**Folding angler's knife with a folding fish knocker**

**Who and why**
- Bank and boat anglers who kill, scale and gut their catch on the spot.
- They now carry a knife, a club and a scaler, and one hand is usually holding a live fish.

**What it must do**
- Stun a fish with a weighted knocker: at least 40 g at its end, 250 mm overall when open.
- Open the knocker with the thumb of the holding hand: 30 N at most.
- Hold the knocker firmly both open and shut, with no chance of it opening in a pocket.
- Scale fish, and lift crown caps (32 mm over the skirt, 6 mm high).
- Gut and fillet: at least 85 mm of blade beyond the grip.
- The blade must be opened by hand, since many markets forbid blades that open themselves. It stays where it is put, and gives wet fingers time to move while closing.

**Size and mass**
- Grip at least 120 mm, for a gloved hand.
- Shut: at most 185 mm long and 25 mm thick.
- At most 270 g without cord.

**Loads**
- Blade: 25 N on the edge at the point.
- Knocker: 5 N·m about its hinge while scaling or lifting caps, besides blows.
- Carrying cord, 6 mm: 80 N straight pull.

**Environment**
- Salt water, slime and sand. Owners will rinse and oil it.

**Business**
- 1,000 a year.
- Works cost at most €60; tooling at most €5,000 in total.
- Made by a small cutlery works with a few bench cutlers who fit each knife by hand.

**Design reasoning**

**What the loads come to**

25 N at a point about 108 mm from the hinge is 2.7 N·m on the blade. The knocker sees 5 N·m when scaling, plus blows and the shock of its own opening. For some margin I design for 3 N·m on the blade, 6 N·m on the knocker and 100 N on the cord's loop. The knocker needs the thumb-released spring; the blade must not have one.

**Where a 40 g weight can go**

Kept inside a 2.5 mm tool layer, 40 g of nickel silver covers 40 / 8.7 / 0.25 = 18 cm², about 70 % of the side of the handle. The weight would then be spread along the arm. So the head is a disc outside the handle, 24.5 mm across and 12 mm thick, about 45 g. Shut, it lies 1.2 mm behind the handle's rear end.

Hinging the knocker at the opposite end from the blade would put this disc beside the blade's root, in the way of every cut. Both tools therefore turn on one 3 mm pivot at the front. The blade's length sets a 140 mm handle.

**Thin layers, light sides**

Two 2.5 mm tools run in 2.6 mm layers, parted by a 0.5 mm centre liner and closed by 1 mm brass liners. Nickel silver bolsters, 3 mm thick, bring the ends to 13.7 mm. The arm lies 1.55 mm off the middle, so its head is slotted off centre; centred on the arm, it would stand 0.7 mm outside one bolster.

The mass limit decides the scales. A 4 mm scale weighs about 63 g in nickel silver and 7 g in rosewood. Two metal ones would take the knife to nearly 350 g.

**A blade that pauses**

A backspring presses three flats on the tang: open, half-way and shut. The half-way flat is 6.8 mm from the pivot, against 4.4 and 4.3 mm for the others. The corners on either side of it stand further out, at 7 mm or more, so the blade rests there while fingers move. The corner between half-way and shut has a 3 mm radius, the other 2 mm, to soften the last snap. Open, a shoulder butts on the spring's end; shut, a kick rests on the spring and keeps the edge off it.

**Throwing the knocker**

Swinging the arm from hanging to upright takes 0.045 kg × 9.81 × 0.286 m = 0.13 J for the head and 0.03 J for the arm. A coil on the pivot could supply this, but needs its own layer and seats. Instead, the bar that fills the back of the arm's layer has a long prong cut into it. The shut arm bends its tip by 9.6 mm to an estimated 66 N, so it stores ½ × 66 N × 9.6 mm, or about 0.3 J. That costs a longer laser cut and no extra piece. The prong pushes for the first 50 degrees; momentum does the rest. The bar's front end is the open stop.

**Locked at both ends, safe in the pocket**

A push button would sit under the gripping hand and need a separate safety catch. We use a 4 mm lock pin, 6.5 mm from the pivot, that enters the arm's root open and shut. Play of 0.03 mm there would be 0.03 × 143 / 6.5 = 0.7 mm at the head, so the pin's nose is a 6 degree wedge. A collar stops it after a further 0.1 mm, so that blows cannot drive it in and jam it.

A leaf spring let into the scale presses the pin home. A small lever rocks on a ridge of the bolster and draws it: 4.5 mm on the pin's side, 8 mm to the middle of the hole in its paddle. Folded forward, the lever lies on the bolster without leverage, and a sprung ball keeps it there.

**Scaler and cap hook**

The arm's outer edge has 18 teeth at 4.5 mm pitch, thinned on both faces but left blunt. A hook with a 12.5 mm mouth on the inner edge takes the cap.

**Steel, brass and salt**

Blade, arm, lock pin and both back springs are hardened 420 stainless: 55 HRC for the blade, 48 HRC for the springs. The leaf is hard 301 strip. Pivot, rear pin, small steel pins and bail are 316. No moving part is sealed; the belly is open, so it drains and can be rinsed.

**€5,000 buys no dies**

There are eight flat outlines, so the tooling money gives €625 each, too little for blanking dies. They are laser cut, then drilled, milled, ground or rolled as each needs. Head and lock pin are turned, bolsters and scales milled, the bail bent and the ball's spring coiled from wire. Pins are cut from wire and peened on assembly, which suits bench cutlers. Bought in are two ISO 2338 dowels (2.5 × 10 and 1.5 × 4) and a 2.5 mm ball.

**Building it up**

1. Dowel and solder the head to the arm.
2. Solder bolsters to the outer liners, ream through, and rivet on the scales.
3. Fit lock pin, leaf, its rivet and the bar's small dowel to the lever side.
4. Stack bar, arm, centre liner, backspring, blade and plain side on slave pins. Dress the bar's end until the lock pin's collar is within 0.1 mm of the bolster.
5. Drive in pivot and rear pin, and the bail's rivet through its eyes. Squeeze the backspring until the centre pin enters, then peen all four.
6. Pin on the lever with its ball and spring.

**Check against the brief**

- Knocker weight: met, about 45 g. Open length: met, 285 mm.
- Blade: met, 98 mm beyond the grip, opened by hand. Grip: met, 140 mm.
- Blade staying put, and its pause on closing: to be tested, with an estimated 50 N on the flats.
- Shut: met as carried, 166 mm long and 22.7 mm thick over bail and folded lever. With the lever turned over, ready for the thumb, it is about 29 mm thick; 8 mm more paddle, sloping at about 23 degrees, makes that 32 mm.
- Mass: met, 240 g.
- Thumb force: missed. Oiled, I estimate 20 to 31 N at the paddle's hole with the arm shut; dry, 60 N or more. The paddle must grow until its hole is at least 60 N × 8 mm / 30 N = 16 mm from the ridge, and the handle's front with it by about 8 mm, so that a pocket can neither catch the folded tip nor press it down over the edge. Shut, the knife then comes to about 174 mm and 252 g, with 90 mm of blade beyond the grip, all still within the brief. That halves the force to 10 to 16 N oiled, but only to 30 N or more dry, and the lever's folding spring comes on top: a dry sample with both changes must be measured. The lever then weighs 8.5 g instead of 4.6 g, and turned over it has only the ball's rubbing on the lug to hold it, so paddle, front and folding spring have to be worked out together.
- Opening fully by itself: about 0.3 J against 0.16 J; to be tested.
- Staying shut in the pocket: the ball holds the lever with about 3 N at its tip, about 2 N once the paddle has grown; to be tested. Missed if the lever is left turned over, where a press can throw the knocker: a spring on its pin must fold it forward once the thumb lets go, which adds a piece and some thumb force. Its wire, its seat beside the lug, and a push that carries the lever through about 160 degrees and into the ball's notch have to be worked out.
- Blade load: 2.7 N·m / 4.9 mm puts 550 N on the backspring's end and the brass centre pin (610 N at my 3 N·m); to be tested.
- Knocker load: 5 N·m / 6.5 mm puts 770 N on the lock pin and the edge of its guide (920 N at my 6 N·m); to be tested. Blows: not shown; their torque on arm, stop and pin has to be worked out, then tried.
- Cord: met by sums. 40 N × 8.15 mm / 1.05 mm³ = 310 MPa in the bail's bow, or 390 MPa at my 100 N, below the 500 MPa proof stress of 316 cold-drawn to temper C800, which the wire's order must name.
- Scaling and crown caps: to be tested, caps with the longer front, which ends only 22 − 18.5 = 3.5 mm behind the hook's tip.
- Salt water, slime and sand: to be tested, above all whether grit in the lock pin's 0.03 mm clearance keeps it from going home; if so, its guide needs more room or a wiper. The lock pin is less noble than the bolster around it and must be rinsed and oiled.
- Works cost and tooling: not costed. Laser cutting, the prong in the bar and peened wire serve it.

Weak spots still open:
- Each opening may put 12 to 15 N·m on the stop, well above the scaling load; the stress in the bar's end and its pins must be worked out before release, and its life needs a test.
- A freely oiled blade, let snap shut, may just touch its edge on the spring. The kick must stand higher, with the point still inside the handle.
- The first six teeth stand up to 0.8 mm out of the shut handle, hence their blunt tips; if a trial shows that they catch on glove or pocket, the arm's edge must be lowered there.
- The bail cannot pass the shut head, so it must be on the back's side before the knocker is folded; the buyer has yet to be asked about that.

The model below still has the short paddle, the short handle front, the low kick, and a lever that must be folded by hand. All four have to be put right before the knife is released for making.

design.py (build123d, millimetres) builds the pieces and their assembly, and ends with product, the parts list, where each made piece names the folder of its shop programs. Its other words: bodies: what moves as one, the first standing still; joins: how the copies of a body hold; joints: a tree, each at 0 in the pose drawn; after: joints that move first; holds_by: the pair that keeps a setting, or hand, or load; stops: copies that meet at the end of a range; followers: pushed along until they touch; springs: their two ends; order: each copy with the way it comes from, and how far; show: about six seconds of the product at work; stands: false if it is held, hung or bolted down; flexes: a piece that bends as the hinge; limbs: a latch, tab or flap that bends as part of its piece; yearly: how many are made in a year; spec: the ratings, loads, sizes and flows of such a product.

FILE: design.py
"""Fisherman's folding knife: a slip-joint blade and a lever-locked, spring-opened knocker on one pivot."""
from math import asin, cos, degrees, radians, sin, sqrt, tan

from build123d import *


# Handle: x from the pivot toward the front, y from the centre line toward the back
FRONT, REAR, END_R = 10.5, -129.5, 18
HALF, TAPER = 8.5, 1  # half its height at the pivot; degrees a side
SCALE_FRONT, SCALE_REAR, SEAM = -11.5, -108, 0.05
LAYER, TOOL = 2.6, 2.5  # the springs space the liners, and the tools run between them
LINER, BOLSTER, SCALE = 1, 3, 4
BEVEL, RUN_OUT, ROUND, SCALE_BEVEL = 1.5, 0.3, 1.5, 1
RIDGE = (-8.8, 4)  # front edge and height of its crest
GROOVES, GROOVE_PITCH, GROOVE_DEPTH, GROOVE_LAND, REAR_GROOVE = 3, 0.8, 0.25, 0.5, -110.6
DIVIDER, DIVIDER_EDGE = 0.5, -3.5  # centre liner, cut down along the belly

# Pins: places, holes and heads
PIVOT, REAR_PIN, CENTRE_PIN, BAIL_PIN = (0, -1.5), (-123, 0), (-66.5, 6.6), (-124.5, 6.3)
PLAIN_PINS = [(-22.5, 0), (-98, 0)]
LEVER_PINS = [(-21, -5.3), (-98, -6.3), (-98, 6.3)]
PIVOT_D, CENTRE_D, PIN_D, RIVET_D, HINGE_D = 3, 2.5, 2, 1.5, 1.5
PIVOT_HEAD, CENTRE_HEAD, PIN_HEAD, HINGE_HEAD, DOME = 3.6, 3.4, 2.8, 2.2, 0.5
RUN, PLAY, PRESS = 0.03, 0.1, 0.01  # clearance off a ground pin and off one of drawn wire; the dowels' interference

# Blade, from the pivot, as it stands open
BLADE_OPEN, BLADE_SHUT = 90, -87.2  # degrees from the half stop
SPINE, PEAK, POINT, PEAK_R = (6, 7.1), (50.5, 10), (108.5, 1.5), 18
RICASSO, KICK, HEEL, BELLY = 7, (16, -5.6), (17.5, -3.2), (83, -4.1)
GRIND, EDGE_LAND, EDGE_ANGLE, SWEDGE_LAND, SWEDGE_ANGLE = 4.5, 0.2, 20, 0.6, 30
NICK_AT, NICK_ANGLE, NICK_R, NICK_FLOOR, NICK_SLOPE = (52, 8), -4, 52, 0.3, 17
TANG_BACK, TANG_BELLY, TANG_RAKE, TANG_R, SPUR, RELIEF = 4.4, 4.3, 2, 2, (3.32, 8.5), 0.5  # cam and open stop
SNAP_R = 3  # the cam's shutting corner is rounder, so that the snap doesn't throw the edge onto the spring

# Backspring
SHOULDER = 3.5  # where backspring and back bar end
LIFT = 2  # degrees by which the half stop holds its front leg out of the back
PRELOAD = 2  # degrees by which that leg, as cut, stands in from flush: 50 N on the tang, 120 N and 790 MPa over its corners
SPRING_DEPTH, BUTT, BAIL_ROOM = 5.5, (-118, DIVIDER_EDGE), 3.2  # its tail fills the butt, and turns a little on the rear pin
WAIST, FRONT_WAIST, REAR_WAIST = 1.5, (-63, -19), (-112, -69)  # both legs are thinned, so that they bend evenly

# Arm, from the pivot, as it lies shut
ARM_POSE = 48.8
ARM_OUTER, ARM_INNER, ARM_MID, NECK_X, NECK = -9.3, 4.5, (-75, 0), -120, -2
HOOK_ROOT, HOOK, THROAT, HOOK_FLOOR, HOOK_REST = -12, (-22, 3.7), (-20.4, 0.5), (-25.3, -2.8), (-34.5, 2.7)  # for a 32 mm crown cap
GULLETS, TOOTH_PITCH, FIRST_TOOTH, TOOTH_LAND, GULLET_R = 19, 4.5, -39.5, 0.4, 0.5
BAND, BAND_LAND, BAND_ANGLE, BAND_R = (-119.5, -40.5), 0.5, 15, 6  # the bevel that thins the teeth, and leaves them blunt
HEAD_D, HEAD_H, HEAD_R, HEAD_X = 24.5, 12, 2.5, -142.8  # without the solder's fillet at the neck
DISC_R, SOLDER, DOWEL_D, DOWEL_L, DOWEL_Y = 7.5, 0.05, 2.5, 10, -5.2  # round tang, and the head's joint

# Back bar, whose inner prong is the kick spring
BAR_GAP, BAR_EDGE, LOBE, HEEL_Y, SLIT, BLEND = 0.3, 5.1, 4.5, -1, 2.4, 3.5
BAR_STEPS = (-2, -22, -58, CENTRE_PIN[0], -80)
BAR_DOWEL, BAR_DOWEL_D, BAR_DOWEL_L = (-28, 6.7), 1.5, 4  # it keeps the open stop from bowing, and stands 1.5 d inside the liners' edge
KICK_ROOT, KICK_MID, KICK_DEPTHS = (-96, -0.6), (CENTRE_PIN[0], -0.4), (4.7, 3.4)  # 66 N on the shut arm, 0.31 J of throw, 830 MPa (940 at the root)
KICK_NOSE, KICK_NECK, KICK_ARM = 1, (192, 80), 10  # only its round nose bears on the arm

# Lever lock
LOCK, LOCK_D, ENGAGE, RESERVE, CLEAR, LEAD_IN = (-6.3, 0), 4, 1.7, 0.1, 0.35, 0.2  # the pin can follow wear by its reserve
COLLAR = 0.5  # then its collar lands on the bolster, so that a blow can't let the wedge in further and jam it
WEDGE, WEDGE_CUT, WINDOW, WINDOW_R = 6, 0.3, (4.8, 4), 1.3  # the flats on its nose draw the arm onto either stop, and lock themselves
LEAF_W, LEAF_T, LEAF_TAIL, LEAF_NOSE, LEAF_RIVET = 6, 1.2, -85, 1.5, (-48, 0)
LEAF_FREE = 14  # degrees by which it is rolled inward from where it sits: 12 N on the pin when that is home, 20 N and 770 MPa when drawn
CHANNEL, LEAF_SLOT, LEAF_GAP, FORK, LUG_D, LUG_SKIRT, CREST = 6.4, 2.3, 0.3, 2, 5, 2, -10.8
LEVER_T, LEVER_L, LEVER_W, LEVER_NECK, LEVER_TIP_R, PRESSED, SAFE = 4, 17, 11, 3, 4, -4, 187
EYE_AT, EYE_D, EYE_SINK = (-12.5, 0), 3, 5.5  # the hole in the paddle
BALL, NOTCH, NOTCH_DEPTH = 2.5, 2, 0.7  # a ball in the lever snaps into the lug on safe: 55 N mm, 3 N at the paddle's tip
COIL_D, COIL_WIRE, COILS, COIL_L, COIL_FREE = 2.5, 0.5, 6, 4.8, 6.2  # 10 N on the ball in its notch

# Bail
WIRE, BAIL_REACH, BAIL_POSE, FLAT_L = 2.2, 26, 151, 5
BAIL_PLAY = 0.2  # between each eye and its bolster
FLAT_T, FLAT_W, FLAT_BLEND = 0.4 * WIRE, 1.96 * WIRE, 1.2 * WIRE  # eyes only as wide as the wire spreads

# Levels from the middle of the handle, and places that follow from the sizes
INSIDE = DIVIDER / 2 + LAYER
OUTSIDE = INSIDE + LINER
TOOL_Z = (DIVIDER + LAYER) / 2
LEAF_Z, LEAF_RISE = OUTSIDE + BOLSTER, ENGAGE + RESERVE + COLLAR  # the leaf's tail, and its tip above that while the lock pin rides on the tang
LEAF_R = (LOCK[0] - LEAF_TAIL) ** 2 / (2 * LEAF_RISE)
LEAF_ARCH = (LEAF_RIVET[0] - LEAF_TAIL) ** 2 / (2 * LEAF_R)
LOCK_Z, LUG_Z, LUG_T = LEAF_Z + LEAF_RISE, LEAF_T + LEAF_GAP + LEVER_T / 2, FORK - PLAY
LOCK_L, HINGE_Z = LOCK_Z - TOOL_Z - TOOL / 2, LOCK_Z + LUG_Z
FULCRUM = (CREST, HINGE_Z - LEVER_T / 2 - OUTSIDE)
NOSE = (LOCK_D - RUN) / 2 - WEDGE_CUT
FORK_DEPTH, BALL_X = LUG_D / 2 + LEAF_GAP, (LUG_D + BALL) / 2
NOTCH_Z = LUG_Z + BALL_X * sin(radians(SAFE))
COIL_X = BALL_X + sqrt((BALL / 2) ** 2 - (COIL_D / 2 - COIL_WIRE) ** 2)
MIDDLE = HINGE_Z + LUG_D / 2  # above the floor
TAIL_END, KICK_BOX = LEAF_TAIL + LEAF_W / 2, [(KICK_ROOT[0], -HALF), (0, LOBE - PLAY)]
SINK = degrees((REAR_PIN[1] - (PIVOT_D - RUN) / 2 - PIVOT[1] - NECK) / -REAR_PIN[0])  # the shut arm lies on the rear pin, its teeth down between the liners
BAIL_R = OUTSIDE + BOLSTER + BAIL_PLAY + WIRE / 2
BAIL_GRIP = 2 * (BAIL_R - WIRE / 2 + FLAT_T) + PLAY
HEAD_Y = ARM_OUTER + HEAD_D / 2
SLOT_FLOOR, DOWEL_AT = NECK + SOLDER - HEAD_Y, (0, DOWEL_Y - HEAD_Y)

THROUGH = [(PIVOT, PIVOT_D), (REAR_PIN, PIVOT_D), (CENTRE_PIN, CENTRE_D), (BAIL_PIN, PIN_D)]
PLAIN_LINER_HOLES = THROUGH + [(place, PIN_D, PIN_HEAD) for place in PLAIN_PINS]
LEVER_LINER_HOLES = THROUGH + [(LOCK, LOCK_D), (BAR_DOWEL, BAR_DOWEL_D - PRESS), (LEAF_RIVET, RIVET_D, PIN_HEAD)] + [(place, PIN_D, PIN_HEAD) for place in LEVER_PINS]
DIVIDER_HOLES = THROUGH + [(BAR_DOWEL, BAR_DOWEL_D + PLAY)]
SPRING_HOLES = THROUGH[1:3] + [(BAIL_PIN, BAIL_ROOM)]
BAR_HOLES = DIVIDER_HOLES[1:]
ARM_HOLES = [((HEAD_X, DOWEL_Y), DOWEL_D + PLAY)]


def half(x):
    return HALF - x * tan(radians(TAPER))


def turned(point, angle, about=(0, 0)):
    return Vector(about) + (Vector(point) - Vector(about)).rotate(Axis.Z, angle)


def corners(sketch, *points):
    return [sketch.vertices().sort_by_distance(Vector(p))[0] for p in points]


def drill(holes, z=0, side=1):
    """Through holes (place, diameter[, countersink at z]). side -1: the piece is turned over to be fitted."""
    for (x, y), d, *sink in holes:
        with Locations((x, side * y, z)):
            Cylinder(d / 2, 4 * MIDDLE, mode=Mode.SUBTRACT)
            if sink:
                CounterSinkHole(d / 2, sink[0] / 2, depth=sink[0], counter_sink_angle=90)


def ends():
    return Pos((FRONT + REAR) / 2, 0) * SlotOverall(FRONT - REAR, 2 * END_R, mode=Mode.PRIVATE)


def outline(x0=REAR - 1, x1=FRONT + 1):
    """The handle's outline between two places."""
    with BuildSketch() as s:
        Polygon((x0, -half(x0)), (x1, -half(x1)), (x1, half(x1)), (x0, half(x0)), align=None)
        add(ends(), mode=Mode.INTERSECT)
    return s.sketch


def channel(x0, x1, width=CHANNEL):
    """The leaf's channel, between the centres of its round ends."""
    with BuildSketch() as s:
        with Locations(((x0 + x1) / 2, 0)):
            SlotCenterToCenter(x1 - x0, width)
    return s.sketch


def vees(first, z, depth, count=1):
    """The section of V-cuts across the handle."""
    with BuildSketch(Plane.XZ) as s:
        with Locations([(first + i * GROOVE_PITCH, z) for i in range(count)]):
            RegularPolygon(depth, 4)
    return s.sketch


def bevel(path, land, angle):
    """What is ground off both faces: the metal lies left of the path, and is 2 x land thick on it."""
    low, high = [(u, land + u * tan(radians(angle))) for u in (-RELIEF, (LAYER / 2 - land) / tan(radians(angle)))]
    with BuildPart() as p:
        with BuildSketch(Plane(path @ 0, x_dir=turned(path % 0, 90), z_dir=path % 0)):
            Polygon(low, high, (low[0], high[1]), align=None)
        sweep(path=path)
    return [p.part, p.part.mirror(Plane.XY)]


def liner(profile, thickness, holes, side=1):
    """Its countersinks, on top, face the tools."""
    with BuildPart() as p:
        extrude(profile, thickness)
        drill(holes, thickness, side)
    return p.part


def make_plain_liner():
    return liner(outline(), LINER, PLAIN_LINER_HOLES, -1)


def make_lever_liner():
    return liner(outline(), LINER, LEVER_LINER_HOLES)


def divider_profile():
    with BuildSketch() as s:
        add(outline())
        Polygon((REAR, DIVIDER_EDGE), (REAR, -2 * HALF), (DISC_R, -2 * HALF), (-DISC_R, DIVIDER_EDGE), align=None, mode=Mode.SUBTRACT)
        fillet(corners(s, (-DISC_R, DIVIDER_EDGE)), BLEND)
    return s.sketch


def make_centre_liner():
    return liner(divider_profile(), DIVIDER, DIVIDER_HOLES)


def rear_bolster(side):
    with BuildPart() as p:
        extrude(outline(x1=SCALE_REAR), BOLSTER)
        chamfer(p.edges().group_by(Axis.Z)[-1].sort_by(Axis.X)[:-1], BEVEL)
        extrude(vees(REAR_GROOVE, BOLSTER, GROOVE_DEPTH, GROOVES), 2 * HALF, both=True, mode=Mode.SUBTRACT)
        drill([(REAR_PIN, PIVOT_D, PIVOT_HEAD), (BAIL_PIN, PIN_D)], BOLSTER, side)
    return p.part


def make_plain_rear_bolster():
    return rear_bolster(1)


def make_lever_rear_bolster():
    return rear_bolster(-1)


def ridge_foot(ridge):
    return ridge[0] + ridge[1] - BOLSTER


def front_bolster(ridge, side):
    foot, high = ridge_foot(ridge), ridge[1]
    stop = foot + BEVEL + RUN_OUT
    with BuildPart() as p:
        # the ridge, with rounded ends and a sloping flank into which the bevels run out
        extrude(outline(SCALE_FRONT, stop), high)
        fillet(p.edges().group_by(Axis.Z)[-1].sort_by(Axis.X)[1:3], ROUND)
        with BuildSketch(Plane.XZ):
            Polygon(ridge, (foot, BOLSTER), (stop, BOLSTER), (stop, high), align=None)
        extrude(amount=2 * HALF, both=True, mode=Mode.SUBTRACT)
        with Locations([(stop, way * (half(stop) + RUN_OUT), BOLSTER - BEVEL - RUN_OUT) for way in (1, -1)]):
            Cone(0, high, high, align=(Align.CENTER, Align.CENTER, Align.MIN), mode=Mode.SUBTRACT)
        # the bevelled plate
        with BuildPart() as plate:
            extrude(outline(stop), BOLSTER)
            chamfer(plate.edges().group_by(Axis.Z)[-1].sort_by(Axis.X)[1:], BEVEL)
        extrude(vees(foot + GROOVE_LAND, BOLSTER, GROOVE_DEPTH, GROOVES), 2 * HALF, both=True, mode=Mode.SUBTRACT)
        drill([(PIVOT, PIVOT_D, PIVOT_HEAD)], BOLSTER, side)
    return p.part


def make_plain_front_bolster():
    return front_bolster(RIDGE, 1)


def make_lever_front_bolster():  # it guides the lock pin, and its ridge is the lever's fulcrum
    with BuildPart() as p:
        add(front_bolster(FULCRUM, -1))
        extrude(vees(SCALE_FRONT, FULCRUM[1], GROOVE_DEPTH), 2 * HALF, both=True, mode=Mode.SUBTRACT)
        extrude(Pos(Z=BOLSTER) * channel(SCALE_FRONT, LOCK[0]), FULCRUM[1], mode=Mode.SUBTRACT)
        drill([(LOCK, LOCK_D)])
    return p.part


def wood_scale(pins, side):
    with BuildPart() as p:
        extrude(outline(SCALE_REAR + SEAM, SCALE_FRONT - SEAM), SCALE)
        fillet(p.edges().group_by(Axis.Z)[-1].sort_by(Axis.X)[1:3], ROUND)
        extrude(vees(SCALE_REAR + SEAM, SCALE, SCALE_BEVEL), 2 * HALF, both=True, mode=Mode.SUBTRACT)
        drill([(CENTRE_PIN, CENTRE_D)] + [(place, PIN_D) for place in pins], side=side)
    return p.part


def make_plain_scale():
    return wood_scale(PLAIN_PINS, 1)


def make_lever_scale():  # the leaf is let into it
    with BuildPart() as p:
        add(wood_scale(LEVER_PINS, -1))
        extrude(Pos(Z=BOLSTER) * channel(TAIL_END, SCALE_FRONT), SCALE, mode=Mode.SUBTRACT)
        drill([(LEAF_RIVET, RIVET_D)])
    return p.part


def cutting_edge():
    with BuildLine() as edge:
        straight = Line(HEEL, BELLY)
        TangentArc(BELLY, POINT, tangent=straight % 1)
    return edge.wire()


def blade_bevels():
    """The flat grind, the cutting edge and the swedge on the clip."""
    clip = Line(POINT, Vector(POINT) + 1.2 * (Vector(PEAK) - Vector(POINT)), mode=Mode.PRIVATE)
    return [(cutting_edge(), EDGE_LAND, GRIND), (cutting_edge(), 0, EDGE_ANGLE), (clip.edge(), SWEDGE_LAND, SWEDGE_ANGLE)]


TANG_END = turned((0, HALF - SPRING_DEPTH), LIFT, CENTRE_PIN).Y - PIVOT[1]


def blade_profile(stock=0):
    """The tang's three flats hold it open, at the half stop and shut. Open, the spur meets the spring's end; shut, the kick lies on it."""
    back, belly, end, lean = TANG_BACK + stock, TANG_BELLY + stock, TANG_END + stock, LIFT - TAPER
    cam = [turned((-end, y), lean) for y in (back + end * sin(radians(TANG_RAKE + lean)), end * sin(radians(lean)) - belly)]
    spur, kick = [turned((SPUR[0] - stock, y), -TANG_RAKE) for y in (SPUR[1], back)], (KICK[0], KICK[1] - stock)
    with BuildSketch() as s:
        with BuildLine():
            add(cutting_edge())
            Polyline(POINT, PEAK, SPINE, *spur, *cam, (RICASSO, -belly))
            TangentArc((RICASSO, -belly), kick, tangent=(1, 0))
            Line(kick, HEEL)
        make_face()
        fillet(corners(s, spur[0]), RELIEF)
        fillet(corners(s, cam[0]), TANG_R)
        fillet(corners(s, cam[1]), SNAP_R + stock / (1 - cos(radians(45))))  # its crown is only polished, and has no stock
        fillet(corners(s, PEAK), PEAK_R)
        with Locations(turned((SPUR[0], TANG_BACK), -TANG_RAKE)):
            Circle(RELIEF, mode=Mode.SUBTRACT)
    return s.sketch


def make_blade():
    facets, across = blade_bevels(), Pos(NICK_AT) * Rot(Z=NICK_ANGLE)
    with BuildPart() as p:
        extrude(blade_profile(), TOOL / 2, both=True)
        drill([((0, 0), PIVOT_D)])
        for facet in facets:
            add(bevel(*facet), mode=Mode.SUBTRACT)
        with BuildSketch(Plane(across * Plane.YZ.location)) as nick:
            Polygon((0, NICK_FLOOR), (0, TOOL), ((NICK_FLOOR - TOOL) / tan(radians(NICK_SLOPE)), TOOL), align=None)
            fillet(corners(nick, (0, NICK_FLOOR)), RELIEF)
        revolve(axis=Axis((0, 0, NICK_FLOOR + NICK_R), (0, 1, 0)).located(across), mode=Mode.SUBTRACT)
    return p.part


def spring_edge(x, depth):
    """A place so far inside the free backspring's back."""
    return turned(turned((x, half(x) - depth), -TAPER, (x, half(x) - SPRING_DEPTH / 2)), -PRELOAD * (x > CENTRE_PIN[0]), CENTRE_PIN)


def backspring_profile(stock=0):
    with BuildSketch() as s:
        with BuildLine():
            rear, front = [SagittaArc(*[spring_edge(x, SPRING_DEPTH) for x in span], WAIST) for span in (REAR_WAIST, FRONT_WAIST)]
            tip = [spring_edge(SHOULDER + stock, depth) for depth in (SPRING_DEPTH + stock, 0)]
            Line(rear @ 1, front @ 0)
            Polyline(front @ 1, *tip, *[(x, half(x)) for x in (CENTRE_PIN[0], REAR - 1)], (REAR - 1, BUTT[1]), BUTT, rear @ 0)
        make_face()
        fillet(corners(s, BUTT, rear @ 0), BLEND)
        add(ends(), mode=Mode.INTERSECT)
        fillet(corners(s, (REAR, BUTT[1])), BLEND)
    return s.sketch


def make_backspring():  # it stays in its free shape: in the knife its tail is sprung outward onto rear pin and bail rivet, flush with the back
    with BuildPart() as p:
        extrude(backspring_profile(), LAYER / 2, both=True)
        drill(SPRING_HOLES)
    return p.part


def arm_profile(stock=0):
    end = (HEAD_X - sqrt((HEAD_D / 2) ** 2 - (HEAD_Y - NECK) ** 2), NECK)
    gullets = [FIRST_TOOTH - (i + 0.5) * TOOTH_PITCH for i in range(GULLETS)]
    with BuildSketch() as s:
        with BuildLine():
            tang = CenterArc((0, 0), DISC_R, -90, 270 - degrees(asin(ARM_INNER / DISC_R)))
            Polyline(tang @ 1, (HOOK_ROOT, ARM_INNER), HOOK)
            throat = ThreePointArc(HOOK, THROAT, HOOK_FLOOR)
            TangentArc(HOOK_FLOOR, HOOK_REST, tangent=throat % 1)
            ThreePointArc(HOOK_REST, ARM_MID, (NECK_X, NECK))
            Line((NECK_X, NECK), end)
            TangentArc((HEAD_X, ARM_OUTER), end, tangent=(-1, 0))
            Polyline((HEAD_X, ARM_OUTER), (stock - SHOULDER, ARM_OUTER), (stock - SHOULDER, -DISC_R), tang @ 0)
        make_face()
        fillet(corners(s, tang @ 1), TANG_R)
        with Locations((RELIEF - SHOULDER, PLAY - DISC_R)):
            Circle(RELIEF + PLAY, mode=Mode.SUBTRACT)
        with Locations([(x, ARM_OUTER) for x in gullets]):
            RegularPolygon((TOOTH_PITCH - TOOTH_LAND) / 2, 4, mode=Mode.SUBTRACT)
        fillet(corners(s, *[(x, ARM_OUTER + TOOTH_PITCH / 2) for x in gullets]), GULLET_R)
    return s.sketch


def tooth_band():
    with BuildLine() as line:
        CenterArc((BAND[0], ARM_OUTER - BAND_R), BAND_R, 150, -60)
        Line((BAND[0], ARM_OUTER), (BAND[1], ARM_OUTER))
        CenterArc((BAND[1], ARM_OUTER - BAND_R), BAND_R, 90, -60)
    return line.wire()


def windows():
    """Where the lock pin enters the tang, shut and open. One flank of each leans with the pin's wedge, and takes up the running play."""
    flank = NOSE + (ENGAGE - TOOL / 2) * tan(radians(WEDGE)) - RUN
    return [turned(Vector(LOCK) - Vector(PIVOT), angle) + Vector(0, flank - WINDOW[1] / 2 / cos(radians(WEDGE))) for angle in (SINK, 180)]


def make_arm():
    with BuildPart() as p:
        extrude(arm_profile(), TOOL / 2, both=True)
        drill([((0, 0), PIVOT_D)] + ARM_HOLES)
        with BuildSketch(*[Pos(place) * Rot(X=WEDGE) for place in windows()]):
            RectangleRounded(*WINDOW, WINDOW_R)
        extrude(amount=TOOL, both=True, mode=Mode.SUBTRACT)
        add(bevel(tooth_band(), BAND_LAND, BAND_ANGLE), mode=Mode.SUBTRACT)
    return p.part


def make_head():
    with BuildPart() as p:
        Cylinder(HEAD_D / 2, HEAD_H)
        fillet(p.edges().filter_by(GeomType.CIRCLE), HEAD_R)
        with Locations((0, SLOT_FLOOR, -TOOL_Z)):  # slot for the arm, set so that the head is central on the handle
            Box(HEAD_D, HEAD_D, TOOL + 2 * SOLDER, align=(Align.CENTER, Align.MAX, Align.CENTER), mode=Mode.SUBTRACT)
        with Locations((*DOWEL_AT, -HEAD_H / 2)):  # blind hole for the dowel
            Cylinder((DOWEL_D - PRESS) / 2, DOWEL_L, align=(Align.CENTER, Align.CENTER, Align.MIN), mode=Mode.SUBTRACT)
    return p.part

def dowel(d, length):
    with BuildPart() as p:
        Cylinder(d / 2, length, align=(Align.CENTER, Align.CENTER, Align.MIN))
        chamfer(p.edges().filter_by(GeomType.CIRCLE), LEAD_IN)
    return p.part


def make_dowel():
    return dowel(DOWEL_D, DOWEL_L)


def make_bar_dowel():
    return dowel(BAR_DOWEL_D, BAR_DOWEL_L)

def back_bar_profile(stock=0):
    """Its end stops the open arm. The kick spring stands free, its tip on the arm's inner edge; the shut arm bends it straight."""
    nose = Vector(PIVOT) + turned((-KICK_ARM, ARM_INNER + KICK_NOSE), ARM_POSE)
    root, mid = [Vector(p) + Vector(0, depth) for p, depth in zip((KICK_ROOT, KICK_MID), KICK_DEPTHS)]
    neck, top = [nose + turned((KICK_NOSE, 0), angle) for angle in KICK_NECK]
    slit, inner = root + Vector(0, SLIT), PIVOT[1] + DISC_R + BAR_GAP
    steps = list(zip(BAR_STEPS, (inner, BAR_EDGE, BAR_EDGE, LOBE, slit.Y)))
    with BuildSketch() as s:
        with BuildLine():
            ThreePointArc(KICK_ROOT, KICK_MID, neck)
            ThreePointArc(neck, nose + Vector(KICK_NOSE, 0), top)
            ThreePointArc(root, mid, top)
            SagittaArc(root, slit, SLIT / 2)
            Polyline(KICK_ROOT, (REAR, HEEL_Y), (REAR, 2 * HALF), (SHOULDER + stock, 2 * HALF), (SHOULDER + stock, inner), *steps, slit)
        make_face()
        fillet(corners(s, *steps), BLEND)
        fillet(corners(s, neck), RELIEF)
        add(outline(), mode=Mode.INTERSECT)
    return s.sketch


def make_back_bar():
    with BuildPart() as p:
        extrude(back_bar_profile(), LAYER / 2, both=True)
        drill(BAR_HOLES)
        with Locations([(*KICK_BOX[0], z) for z in (TOOL / 2, -TOOL / 2 - LAYER)]):  # the kick spring is as thin as the arm, to run free
            Box(*(Vector(KICK_BOX[1]) - Vector(KICK_BOX[0]) + Vector(Z=LAYER)), align=Align.MIN, mode=Mode.SUBTRACT)
    return p.part


def make_lock_pin():  # the leaf presses on its collar, and the lever draws it by its lug
    r, lug = (LOCK_D - RUN) / 2, LUG_D / 2
    with BuildPart() as p:
        with BuildSketch(Plane.XZ):
            with BuildLine():
                Polyline((0, LUG_Z + lug), (0, -LOCK_L), (r - LEAD_IN, -LOCK_L), (r, LEAD_IN - LOCK_L), (r, -COLLAR), (lug, -COLLAR), (lug, 0), (r, 0),
                         (r, LUG_Z - LUG_SKIRT), (lug, LUG_Z - LUG_SKIRT), (lug, LUG_Z))
                CenterArc((0, LUG_Z), lug, 0, 90)
            make_face()
        revolve()
        with BuildSketch(Plane.YZ):  # flats of the lug and of the wedge
            Polygon((LUG_T / 2, 0), (lug, 0), (lug, 2 * LUG_Z), (LUG_T / 2, 2 * LUG_Z), align=None)
            Polygon((NOSE, -LOCK_L), (lug, -LOCK_L), (lug, 0), (NOSE + LOCK_L * tan(radians(WEDGE)), 0), align=None)
            mirror(about=Plane.YZ)
        extrude(amount=lug, both=True, mode=Mode.SUBTRACT)
        with Locations((lug, 0, NOTCH_Z)):
            Box(2 * NOTCH_DEPTH, LUG_D, NOTCH, mode=Mode.SUBTRACT)
        with Locations(Plane.XZ * Pos(0, LUG_Z)):
            Cylinder(HINGE_D / 2, LUG_D, mode=Mode.SUBTRACT)
    return p.part


def leaf_profile():
    """Its forked end keeps the lug from turning."""
    with BuildSketch() as s:
        add(channel(TAIL_END, 0, LEAF_W) & outline(x1=LOCK[0] + LEAF_NOSE))
        add(channel(LOCK[0] - LEAF_NOSE, 0, LEAF_SLOT), mode=Mode.SUBTRACT)
        with Locations(LEAF_RIVET):
            Circle(RIVET_D / 2, mode=Mode.SUBTRACT)
    return s.sketch


def make_lock_leaf():  # it bears on its tail and on the lock pin; the rivet's head holds its arch down
    with BuildPart() as p:
        with BuildSketch(Plane.XZ):
            with BuildLine():
                TangentArc((LEAF_TAIL, 0), (0, LEAF_TAIL**2 / (2 * LEAF_R)), tangent=(1, 0))
                offset(amount=LEAF_T, side=Side.LEFT)
            make_face()
        extrude(amount=LEAF_W, both=True)
        extrude(leaf_profile(), SCALE, both=True, mode=Mode.INTERSECT)
    return p.part


def lever_profile(stock=0):
    with BuildSketch() as s:
        with BuildLine():
            nose = CenterArc((LEVER_TIP_R - LEVER_L, 0), LEVER_TIP_R, 180, -60)
            side = TangentArc(nose @ 1, (-LEVER_NECK, LEVER_W / 2), tangent=nose % 1)
            Polyline(side @ 1, (-LEVER_NECK, LEAF_W / 2), (LEVER_T / 2 + stock, LEAF_W / 2), (LEVER_T / 2 + stock, 0))
            mirror(about=Plane.XZ)
        make_face()
    return s.sketch


def make_lever():  # over the scale it rocks on the ridge; folded forward its paddle lies on the bolster and is safe
    with BuildPart() as p:
        extrude(lever_profile(), LEVER_T / 2, both=True)
        with BuildSketch(Plane.XZ):
            Rectangle(LEVER_T, LEVER_T, align=(Align.MIN, Align.CENTER))
            Circle(LEVER_T / 2, mode=Mode.SUBTRACT)
            Circle(HINGE_D / 2)
        extrude(amount=LEVER_W, both=True, mode=Mode.SUBTRACT)
        Box(2 * FORK_DEPTH, FORK, LEVER_T, mode=Mode.SUBTRACT)
        with Locations(Plane.YZ):
            Cylinder((BALL + PLAY) / 2, 2 * (COIL_X + COIL_L), mode=Mode.SUBTRACT)
        drill([(EYE_AT, EYE_D, EYE_SINK)], LEVER_T / 2)
    return p.part


def make_detent_ball():
    with BuildPart() as p:
        Sphere(BALL / 2)
    return p.part


def make_detent_spring():
    with BuildPart() as p:
        with BuildSketch():
            Circle(COIL_D / 2)
            Circle(COIL_D / 2 - COIL_WIRE, mode=Mode.SUBTRACT)
        extrude(amount=COIL_L)
    return p.part


def make_bail():
    inside, flat, bow = BAIL_R - WIRE / 2, FLAT_L - FLAT_W / 2, BAIL_REACH - BAIL_R
    with BuildPart() as p:
        with BuildSketch(Plane.XY.offset(inside)):
            Circle(FLAT_W / 2)
            Rectangle(flat, FLAT_W, align=(Align.MIN, Align.CENTER))
        extrude(amount=FLAT_T)
        with BuildSketch(Plane.YZ.offset(flat) * Pos(0, inside + FLAT_T / 2)):
            Rectangle(FLAT_W, FLAT_T)
        with BuildSketch(Plane.YZ.offset(flat + FLAT_BLEND) * Pos(0, BAIL_R)) as section:
            Circle(WIRE / 2)
        loft()
        with BuildLine(Plane.XZ) as path:
            Line((flat + FLAT_BLEND, BAIL_R), (bow, BAIL_R))
            CenterArc((bow, 0), BAIL_R, 90, -90)
        sweep(section.sketch, path.wire())
        mirror(about=Plane.XY)
        drill([((0, 0), PIN_D)])
    return p.part


def pin(d, grip, head, sunk=False, flush=False):
    """Wire as peened, with a dome at each end. sunk: both domes fill countersinks. flush: the lower end only fills one."""
    r, h, sink = d / 2, head / 2, (head - d) / 2
    with BuildPart() as p:
        with BuildSketch(Plane.XZ):
            with BuildLine():
                TangentArc((0, grip + DOME), (h, grip), tangent=(1, 0))
                Polyline((h, grip), (r, grip - sink * sunk), (r, sink * (sunk or flush)), (h, 0))
                foot = Line((0, 0), (h, 0)) if flush else TangentArc((0, -DOME), (h, 0), tangent=(1, 0))
                Line(foot @ 0, (0, grip + DOME))
            make_face()
        revolve()
    return p.part


def make_bolster_pin():
    return pin(PIVOT_D - RUN, 2 * (OUTSIDE + BOLSTER), PIVOT_HEAD, sunk=True)


def make_centre_pin():
    return pin(CENTRE_D - PLAY, 2 * (OUTSIDE + SCALE), CENTRE_HEAD)


def make_scale_pin():
    return pin(PIN_D - PLAY, LINER + SCALE, PIN_HEAD, flush=True)


def make_leaf_rivet():  # peened over a shim, so that the leaf stands off the wood and can rock under its head
    return pin(RIVET_D - PLAY, LEAF_Z + LEAF_ARCH + LEAF_T - INSIDE, PIN_HEAD, flush=True)


def make_lever_pin():
    return pin(HINGE_D - PLAY, LEAF_W, HINGE_HEAD)


def make_bail_rivet():
    return pin(PIN_D - PLAY, BAIL_GRIP, PIN_HEAD)


def at(place=(0, 0), z=0, angle=0):
    return Pos(*place, MIDDLE + z) * Rot(Z=angle)


def under(place=(0, 0), z=0):
    """Turned over, z below the middle."""
    return at(place, -z) * Rot(X=180)


if __name__ == "__main__":
    scale_pin, bolster_pin, arm, lever = make_scale_pin(), make_bolster_pin(), at(PIVOT, -TOOL_Z, ARM_POSE), under(LOCK, HINGE_Z)
    assembly = Compound(children=[
        at(z=-OUTSIDE) * make_lever_liner(),  # Lever liner-1
        under(z=OUTSIDE) * make_lever_front_bolster(),  # Lever front bolster-1
        under(z=OUTSIDE) * make_lever_rear_bolster(),  # Lever rear bolster-1
        under(z=OUTSIDE) * make_lever_scale(),  # Lever scale-1
        under(z=-OUTSIDE) * make_plain_liner(),  # Plain liner-1
        at(z=OUTSIDE) * make_plain_front_bolster(),  # Plain front bolster-1
        at(z=OUTSIDE) * make_plain_rear_bolster(),  # Plain rear bolster-1
        at(z=OUTSIDE) * make_plain_scale(),  # Plain scale-1
        *[at(place, INSIDE) * scale_pin for place in PLAIN_PINS],  # Scale pin
        *[under(place, INSIDE) * scale_pin for place in LEVER_PINS],  # Scale pin
        at(z=-DIVIDER / 2) * make_centre_liner(),  # Centre liner-1
        at(CENTRE_PIN, TOOL_Z, LIFT + PRELOAD) * Pos(-Vector(CENTRE_PIN)) * make_backspring(),  # Backspring-1
        at(PIVOT, TOOL_Z, -BLADE_OPEN) * make_blade(),  # Blade-1
        at(z=-TOOL_Z) * make_back_bar(),  # Back bar-1
        at(BAR_DOWEL, -OUTSIDE) * make_bar_dowel(),  # Bar dowel-1
        arm * make_arm(),  # Arm-1
        arm * Pos(HEAD_X, HEAD_Y, TOOL_Z) * make_head(),  # Head-1
        arm * Pos(HEAD_X, DOWEL_Y, TOOL_Z - HEAD_H / 2) * make_dowel(),  # Dowel-1
        under(LOCK, LOCK_Z) * make_lock_pin(),  # Lock pin-1
        under(z=LEAF_Z) * make_lock_leaf(),  # Lock leaf-1
        under(LEAF_RIVET, INSIDE) * make_leaf_rivet(),  # Leaf rivet-1
        lever * make_lever(),  # Lever-1
        lever * Pos(-BALL_X, 0) * make_detent_ball(),  # Detent ball-1
        lever * Pos(-COIL_X, 0) * Rot(Y=-90) * make_detent_spring(),  # Detent spring-1
        at(LOCK, -HINGE_Z) * Pos(Y=LEAF_W / 2) * Rot(X=90) * make_lever_pin(),  # Lever pin-1
        *[at(place, -OUTSIDE - BOLSTER) * bolster_pin for place in (PIVOT, REAR_PIN)],  # Bolster pin
        at(CENTRE_PIN, -OUTSIDE - SCALE) * make_centre_pin(),  # Centre pin-1
        at(BAIL_PIN, 0, BAIL_POSE) * make_bail(),  # Bail-1
        at(BAIL_PIN, -BAIL_GRIP / 2) * make_bail_rivet(),  # Bail rivet-1
    ])


def made(names, material, finish, **more):
    return {name: {"folder": name.lower().replace(" ", "_"), "material": material, "finish": finish, **more} for name in names}


def point(place, z=0):
    return [*place, MIDDLE + z]


def put(*copies, way=(0, 0, 1)):
    return {"put": copies, "from": list(way), "travel": 25}


UP, DOWN, SIDES, ARM_SHUT, ARM_OPEN = (0, 0, 1), (0, 0, -1), ("Plain", "Lever"), -ARM_POSE - SINK, 180 - ARM_POSE
SILVER, BRASS, HARD, SOFT, SPRING = "nickel silver", "brass C260", "stainless steel 420", "stainless steel 316", "stainless spring steel 301"  # brass is half hard, 316 wire cold-drawn (for salt water), 301 spring hard (1500 MPa)
SPRUNG = {"aside": {"Backspring-1": list(Vector(REAR_PIN) - turned(REAR_PIN, LIFT + PRELOAD, CENTRE_PIN))}}  # its tail lies on the rear pin
BOLSTERS = [(side, end) for side in SIDES for end in ("front", "rear")]
product = {
    "name": "Fisherman's folding knife with knocker",
    "yearly": 1000,
    "pieces": {
        **made(["Blade", "Arm", "Lock pin"], HARD, "polished stainless steel"),
        **made(["Backspring", "Back bar"], HARD, "blackened steel"),
        **made(["Lock leaf"], SPRING, "stainless steel", flexible=True),
        **made(["Detent spring"], SPRING, "stainless steel"),
        **made(["Head", "Lever"] + [f"{side} {end} bolster" for side, end in BOLSTERS], SILVER, SILVER),
        **made(["Plain liner", "Centre liner", "Lever liner"], BRASS, "brass"),
        **made(["Plain scale", "Lever scale"], "rosewood", "rosewood"),
        **made(["Scale pin", "Centre pin"], BRASS, "brass", set=True),
        **made(["Bolster pin", "Leaf rivet", "Lever pin"], SOFT, "blackened steel", set=True),
        **made(["Bail rivet"], SILVER, SILVER, set=True),
        **made(["Bail"], SOFT, "blackened steel"),
        "Dowel": {"bought": f"ISO2338 {DOWEL_D}x{DOWEL_L}", "material": SOFT, "finish": "stainless steel"},
        "Bar dowel": {"bought": f"ISO2338 {BAR_DOWEL_D}x{BAR_DOWEL_L}", "material": SOFT, "finish": "stainless steel"},
        "Detent ball": {"bought": f"BALL {BALL}", "material": HARD, "finish": "stainless steel"},
    },
    "bodies": {"handle": ["Lever liner-1"], "blade": ["Blade-1"], "backspring": ["Backspring-1"], "arm": ["Arm-1", "Head-1", "Dowel-1"],
               "lock": ["Lock pin-1"], "lever": ["Lever-1", "Lever pin-1", "Detent spring-1"], "ball": ["Detent ball-1"], "bail": ["Bail-1"]},
    "joins": [
        *[[f"{side} {end} bolster-1", f"{side} liner-1", "solder"] for side, end in BOLSTERS],  # soft solder, crossed by the through pins
        ["Dowel-1", "Head-1", "press"], ["Head-1", "Arm-1", "solder"],  # a blow bears on the slot's floor, the dowel keeps the head on, tin-silver solder seals it
        ["Bar dowel-1", "Lever liner-1", "press"],
        *[[f"Scale pin-{n + 1}", f"{SIDES[n >= len(PLAIN_PINS)]} {piece}-1", "stake"] for n in range(len(PLAIN_PINS + LEVER_PINS)) for piece in ("scale", "liner")],
        *[[f"Bolster pin-{1 if end == 'front' else 2}", f"{side} {end} bolster-1", "stake"] for side, end in BOLSTERS],  # the pivot is peened over a shim
        *[["Centre pin-1", f"{side} scale-1", "stake"] for side in SIDES],
        ["Leaf rivet-1", "Lock leaf-1", "stake"], ["Leaf rivet-1", "Lever liner-1", "stake"], ["Lever pin-1", "Lever-1", "stake"],
    ],
    "joints": [
        {"name": "blade", "type": "hinge", "on": "handle", "moves": "blade", "at": point(PIVOT), "axis": UP, "range": [BLADE_SHUT, BLADE_OPEN], "holds_by": ["Backspring-1", "Blade-1"]},
        {"name": "backspring", "type": "hinge", "on": "handle", "moves": "backspring", "at": point(CENTRE_PIN), "axis": UP, "range": [-LIFT, 0.7], "flexes": "Backspring-1"},
        # the pin holds it only shut and open; between them it swings
        {"name": "arm", "type": "hinge", "on": "handle", "moves": "arm", "at": point(PIVOT), "axis": UP, "range": [ARM_SHUT, ARM_OPEN], "holds_by": ["Lock pin-1", "Arm-1"]},
        {"name": "lock", "type": "slide", "on": "handle", "moves": "lock", "at": point(LOCK, -OUTSIDE - BOLSTER / 2), "axis": UP, "range": [-CLEAR, ENGAGE], "after": {"arm": ARM_OPEN}},
        {"name": "lever", "type": "hinge", "on": "lock", "moves": "lever", "at": point(LOCK, -HINGE_Z), "axis": [0, -1, 0], "range": [PRESSED, SAFE], "after": {"arm": ARM_OPEN}, "holds_by": ["Detent ball-1", "Lock pin-1"]},
        {"name": "detent", "type": "slide", "on": "lever", "moves": "ball", "at": point((LOCK[0] - BALL_X, 0), -HINGE_Z), "axis": [1, 0, 0], "range": [0, NOTCH_DEPTH], "after": {"arm": ARM_OPEN, "lever": SAFE}},
        # its bow is too short to pass the head: with the knocker shut it swings on the back's side only
        {"name": "bail", "type": "hinge", "on": "handle", "moves": "bail", "at": point(BAIL_PIN), "axis": UP, "range": [-136, 116], "holds_by": "hand"},
    ],
    "limbs": [
        {"name": "kick", "of": "Back bar-1", "box": [[BAR_STEPS[-1], -HALF, -LAYER], [*KICK_BOX[1], LAYER]], "at": [BAR_STEPS[-1], KICK_DEPTHS[1] / 2, 0], "axis": UP, "range": [0, 8.2]},
    ],
    "followers": [
        {"joint": "backspring", "between": ["Backspring-1", "Blade-1"], "toward": -1},
        {"joint": "kick", "between": ["kick", "Arm-1"], "toward": -1},
        {"joint": "lock", "between": ["Lever-1", "Lever front bolster-1"], "toward": 1},
        {"joint": "detent", "between": ["Detent ball-1", "Lock pin-1"], "toward": 1},
    ],
    "springs": [
        {"copy": "Lock leaf-1", "from": ["handle", point((LEAF_TAIL, 0), -LEAF_Z)], "to": ["lock", point(LOCK, -LOCK_Z)]},
        {"copy": "Detent spring-1", "from": ["lever", point((LOCK[0] - COIL_X - COIL_L, 0), -HINGE_Z)], "to": ["ball", point((LOCK[0] - COIL_X, 0), -HINGE_Z)]},
    ],
    "stops": [
        *[{"joint": "blade", "at": end, "between": ["Blade-1", "Backspring-1"]} for end in (BLADE_SHUT, BLADE_OPEN)],
        {"joint": "arm", "at": ARM_SHUT, "between": ["Arm-1", "Bolster pin-2"]},
        {"joint": "arm", "at": ARM_OPEN, "between": ["Arm-1", "Back bar-1"]},
        {"joint": "lock", "at": ENGAGE, "between": ["Lock pin-1", "Arm-1"]},
    ],
    "order": [
        {"group": "knocker", "steps": [{"put": ["Arm-1"]}, put("Head-1", way=turned((0, 1), ARM_POSE)), put("Dowel-1", way=DOWN)]},
        {"group": "plain side", "steps": [{"put": ["Plain liner-1"]}, put("Plain front bolster-1", "Plain rear bolster-1"), put("Plain scale-1"), put("Scale pin-1", "Scale pin-2")]},
        {"group": "lever side", "steps": [
            {"put": ["Lever liner-1"]}, put("Lever front bolster-1", "Lever rear bolster-1", way=DOWN), put("Lever scale-1", way=DOWN),
            put("Scale pin-3", "Scale pin-4", "Scale pin-5", way=DOWN),
            put("Lock pin-1", way=DOWN), {"put": ["Lock leaf-1"], "path": [[-LEAF_W / 2, 0, 0], [0, 0, -25]]}, put("Leaf rivet-1", way=DOWN)]},
        {"group": "paddle", "steps": [{"put": ["Lever-1"]}, put("Detent spring-1", way=(1, 0, 0)), put("Detent ball-1", way=(1, 0, 0))]},
        {"put": ["@lever side"]},
        # stacked on slave pins, and the bar's end dressed until the lock pin's collar is within its reserve of the bolster; each rivet drives its slave pin out
        *[put(copy) for copy in ("Bar dowel-1", "Back bar-1", "@knocker", "Centre liner-1", "Backspring-1", "Blade-1", "@plain side", "Bolster pin-1")],
        put("Bail-1", way=turned((1, 0), BAIL_POSE)), put("Bolster pin-2", "Bail rivet-1") | SPRUNG,
        put("Centre pin-1"),  # a vise squeezes the backspring in until its centre hole lines up
        put("@paddle", way=DOWN), put("Lever pin-1", way=(0, 1, 0)),
    ],
    "show": [
        {"move": {"blade": BLADE_SHUT, "arm": ARM_SHUT, "bail": -50}, "seconds": 1.4},
        {"move": {"lever": 25}, "seconds": 0.5},
        {"move": {"lever": PRESSED}, "seconds": 0.5},
        {"move": {"arm": ARM_OPEN}, "seconds": 0.7},
        {"move": {"lever": SAFE}, "seconds": 1},
        {"move": {"blade": 0}, "seconds": 0.9},
        {"move": {"blade": BLADE_OPEN, "bail": 0}, "seconds": 0.9},
    ],
    "stands": False,  # it is held in the hand
    "spec": {"grams": 240, "loads": [{"joint": "blade", "newton_metres": 3}, {"joint": "arm", "newton_metres": 6}, {"on": "Bail-1", "newtons": 100, "way": list(turned((1, 0), BAIL_POSE))}]},
}
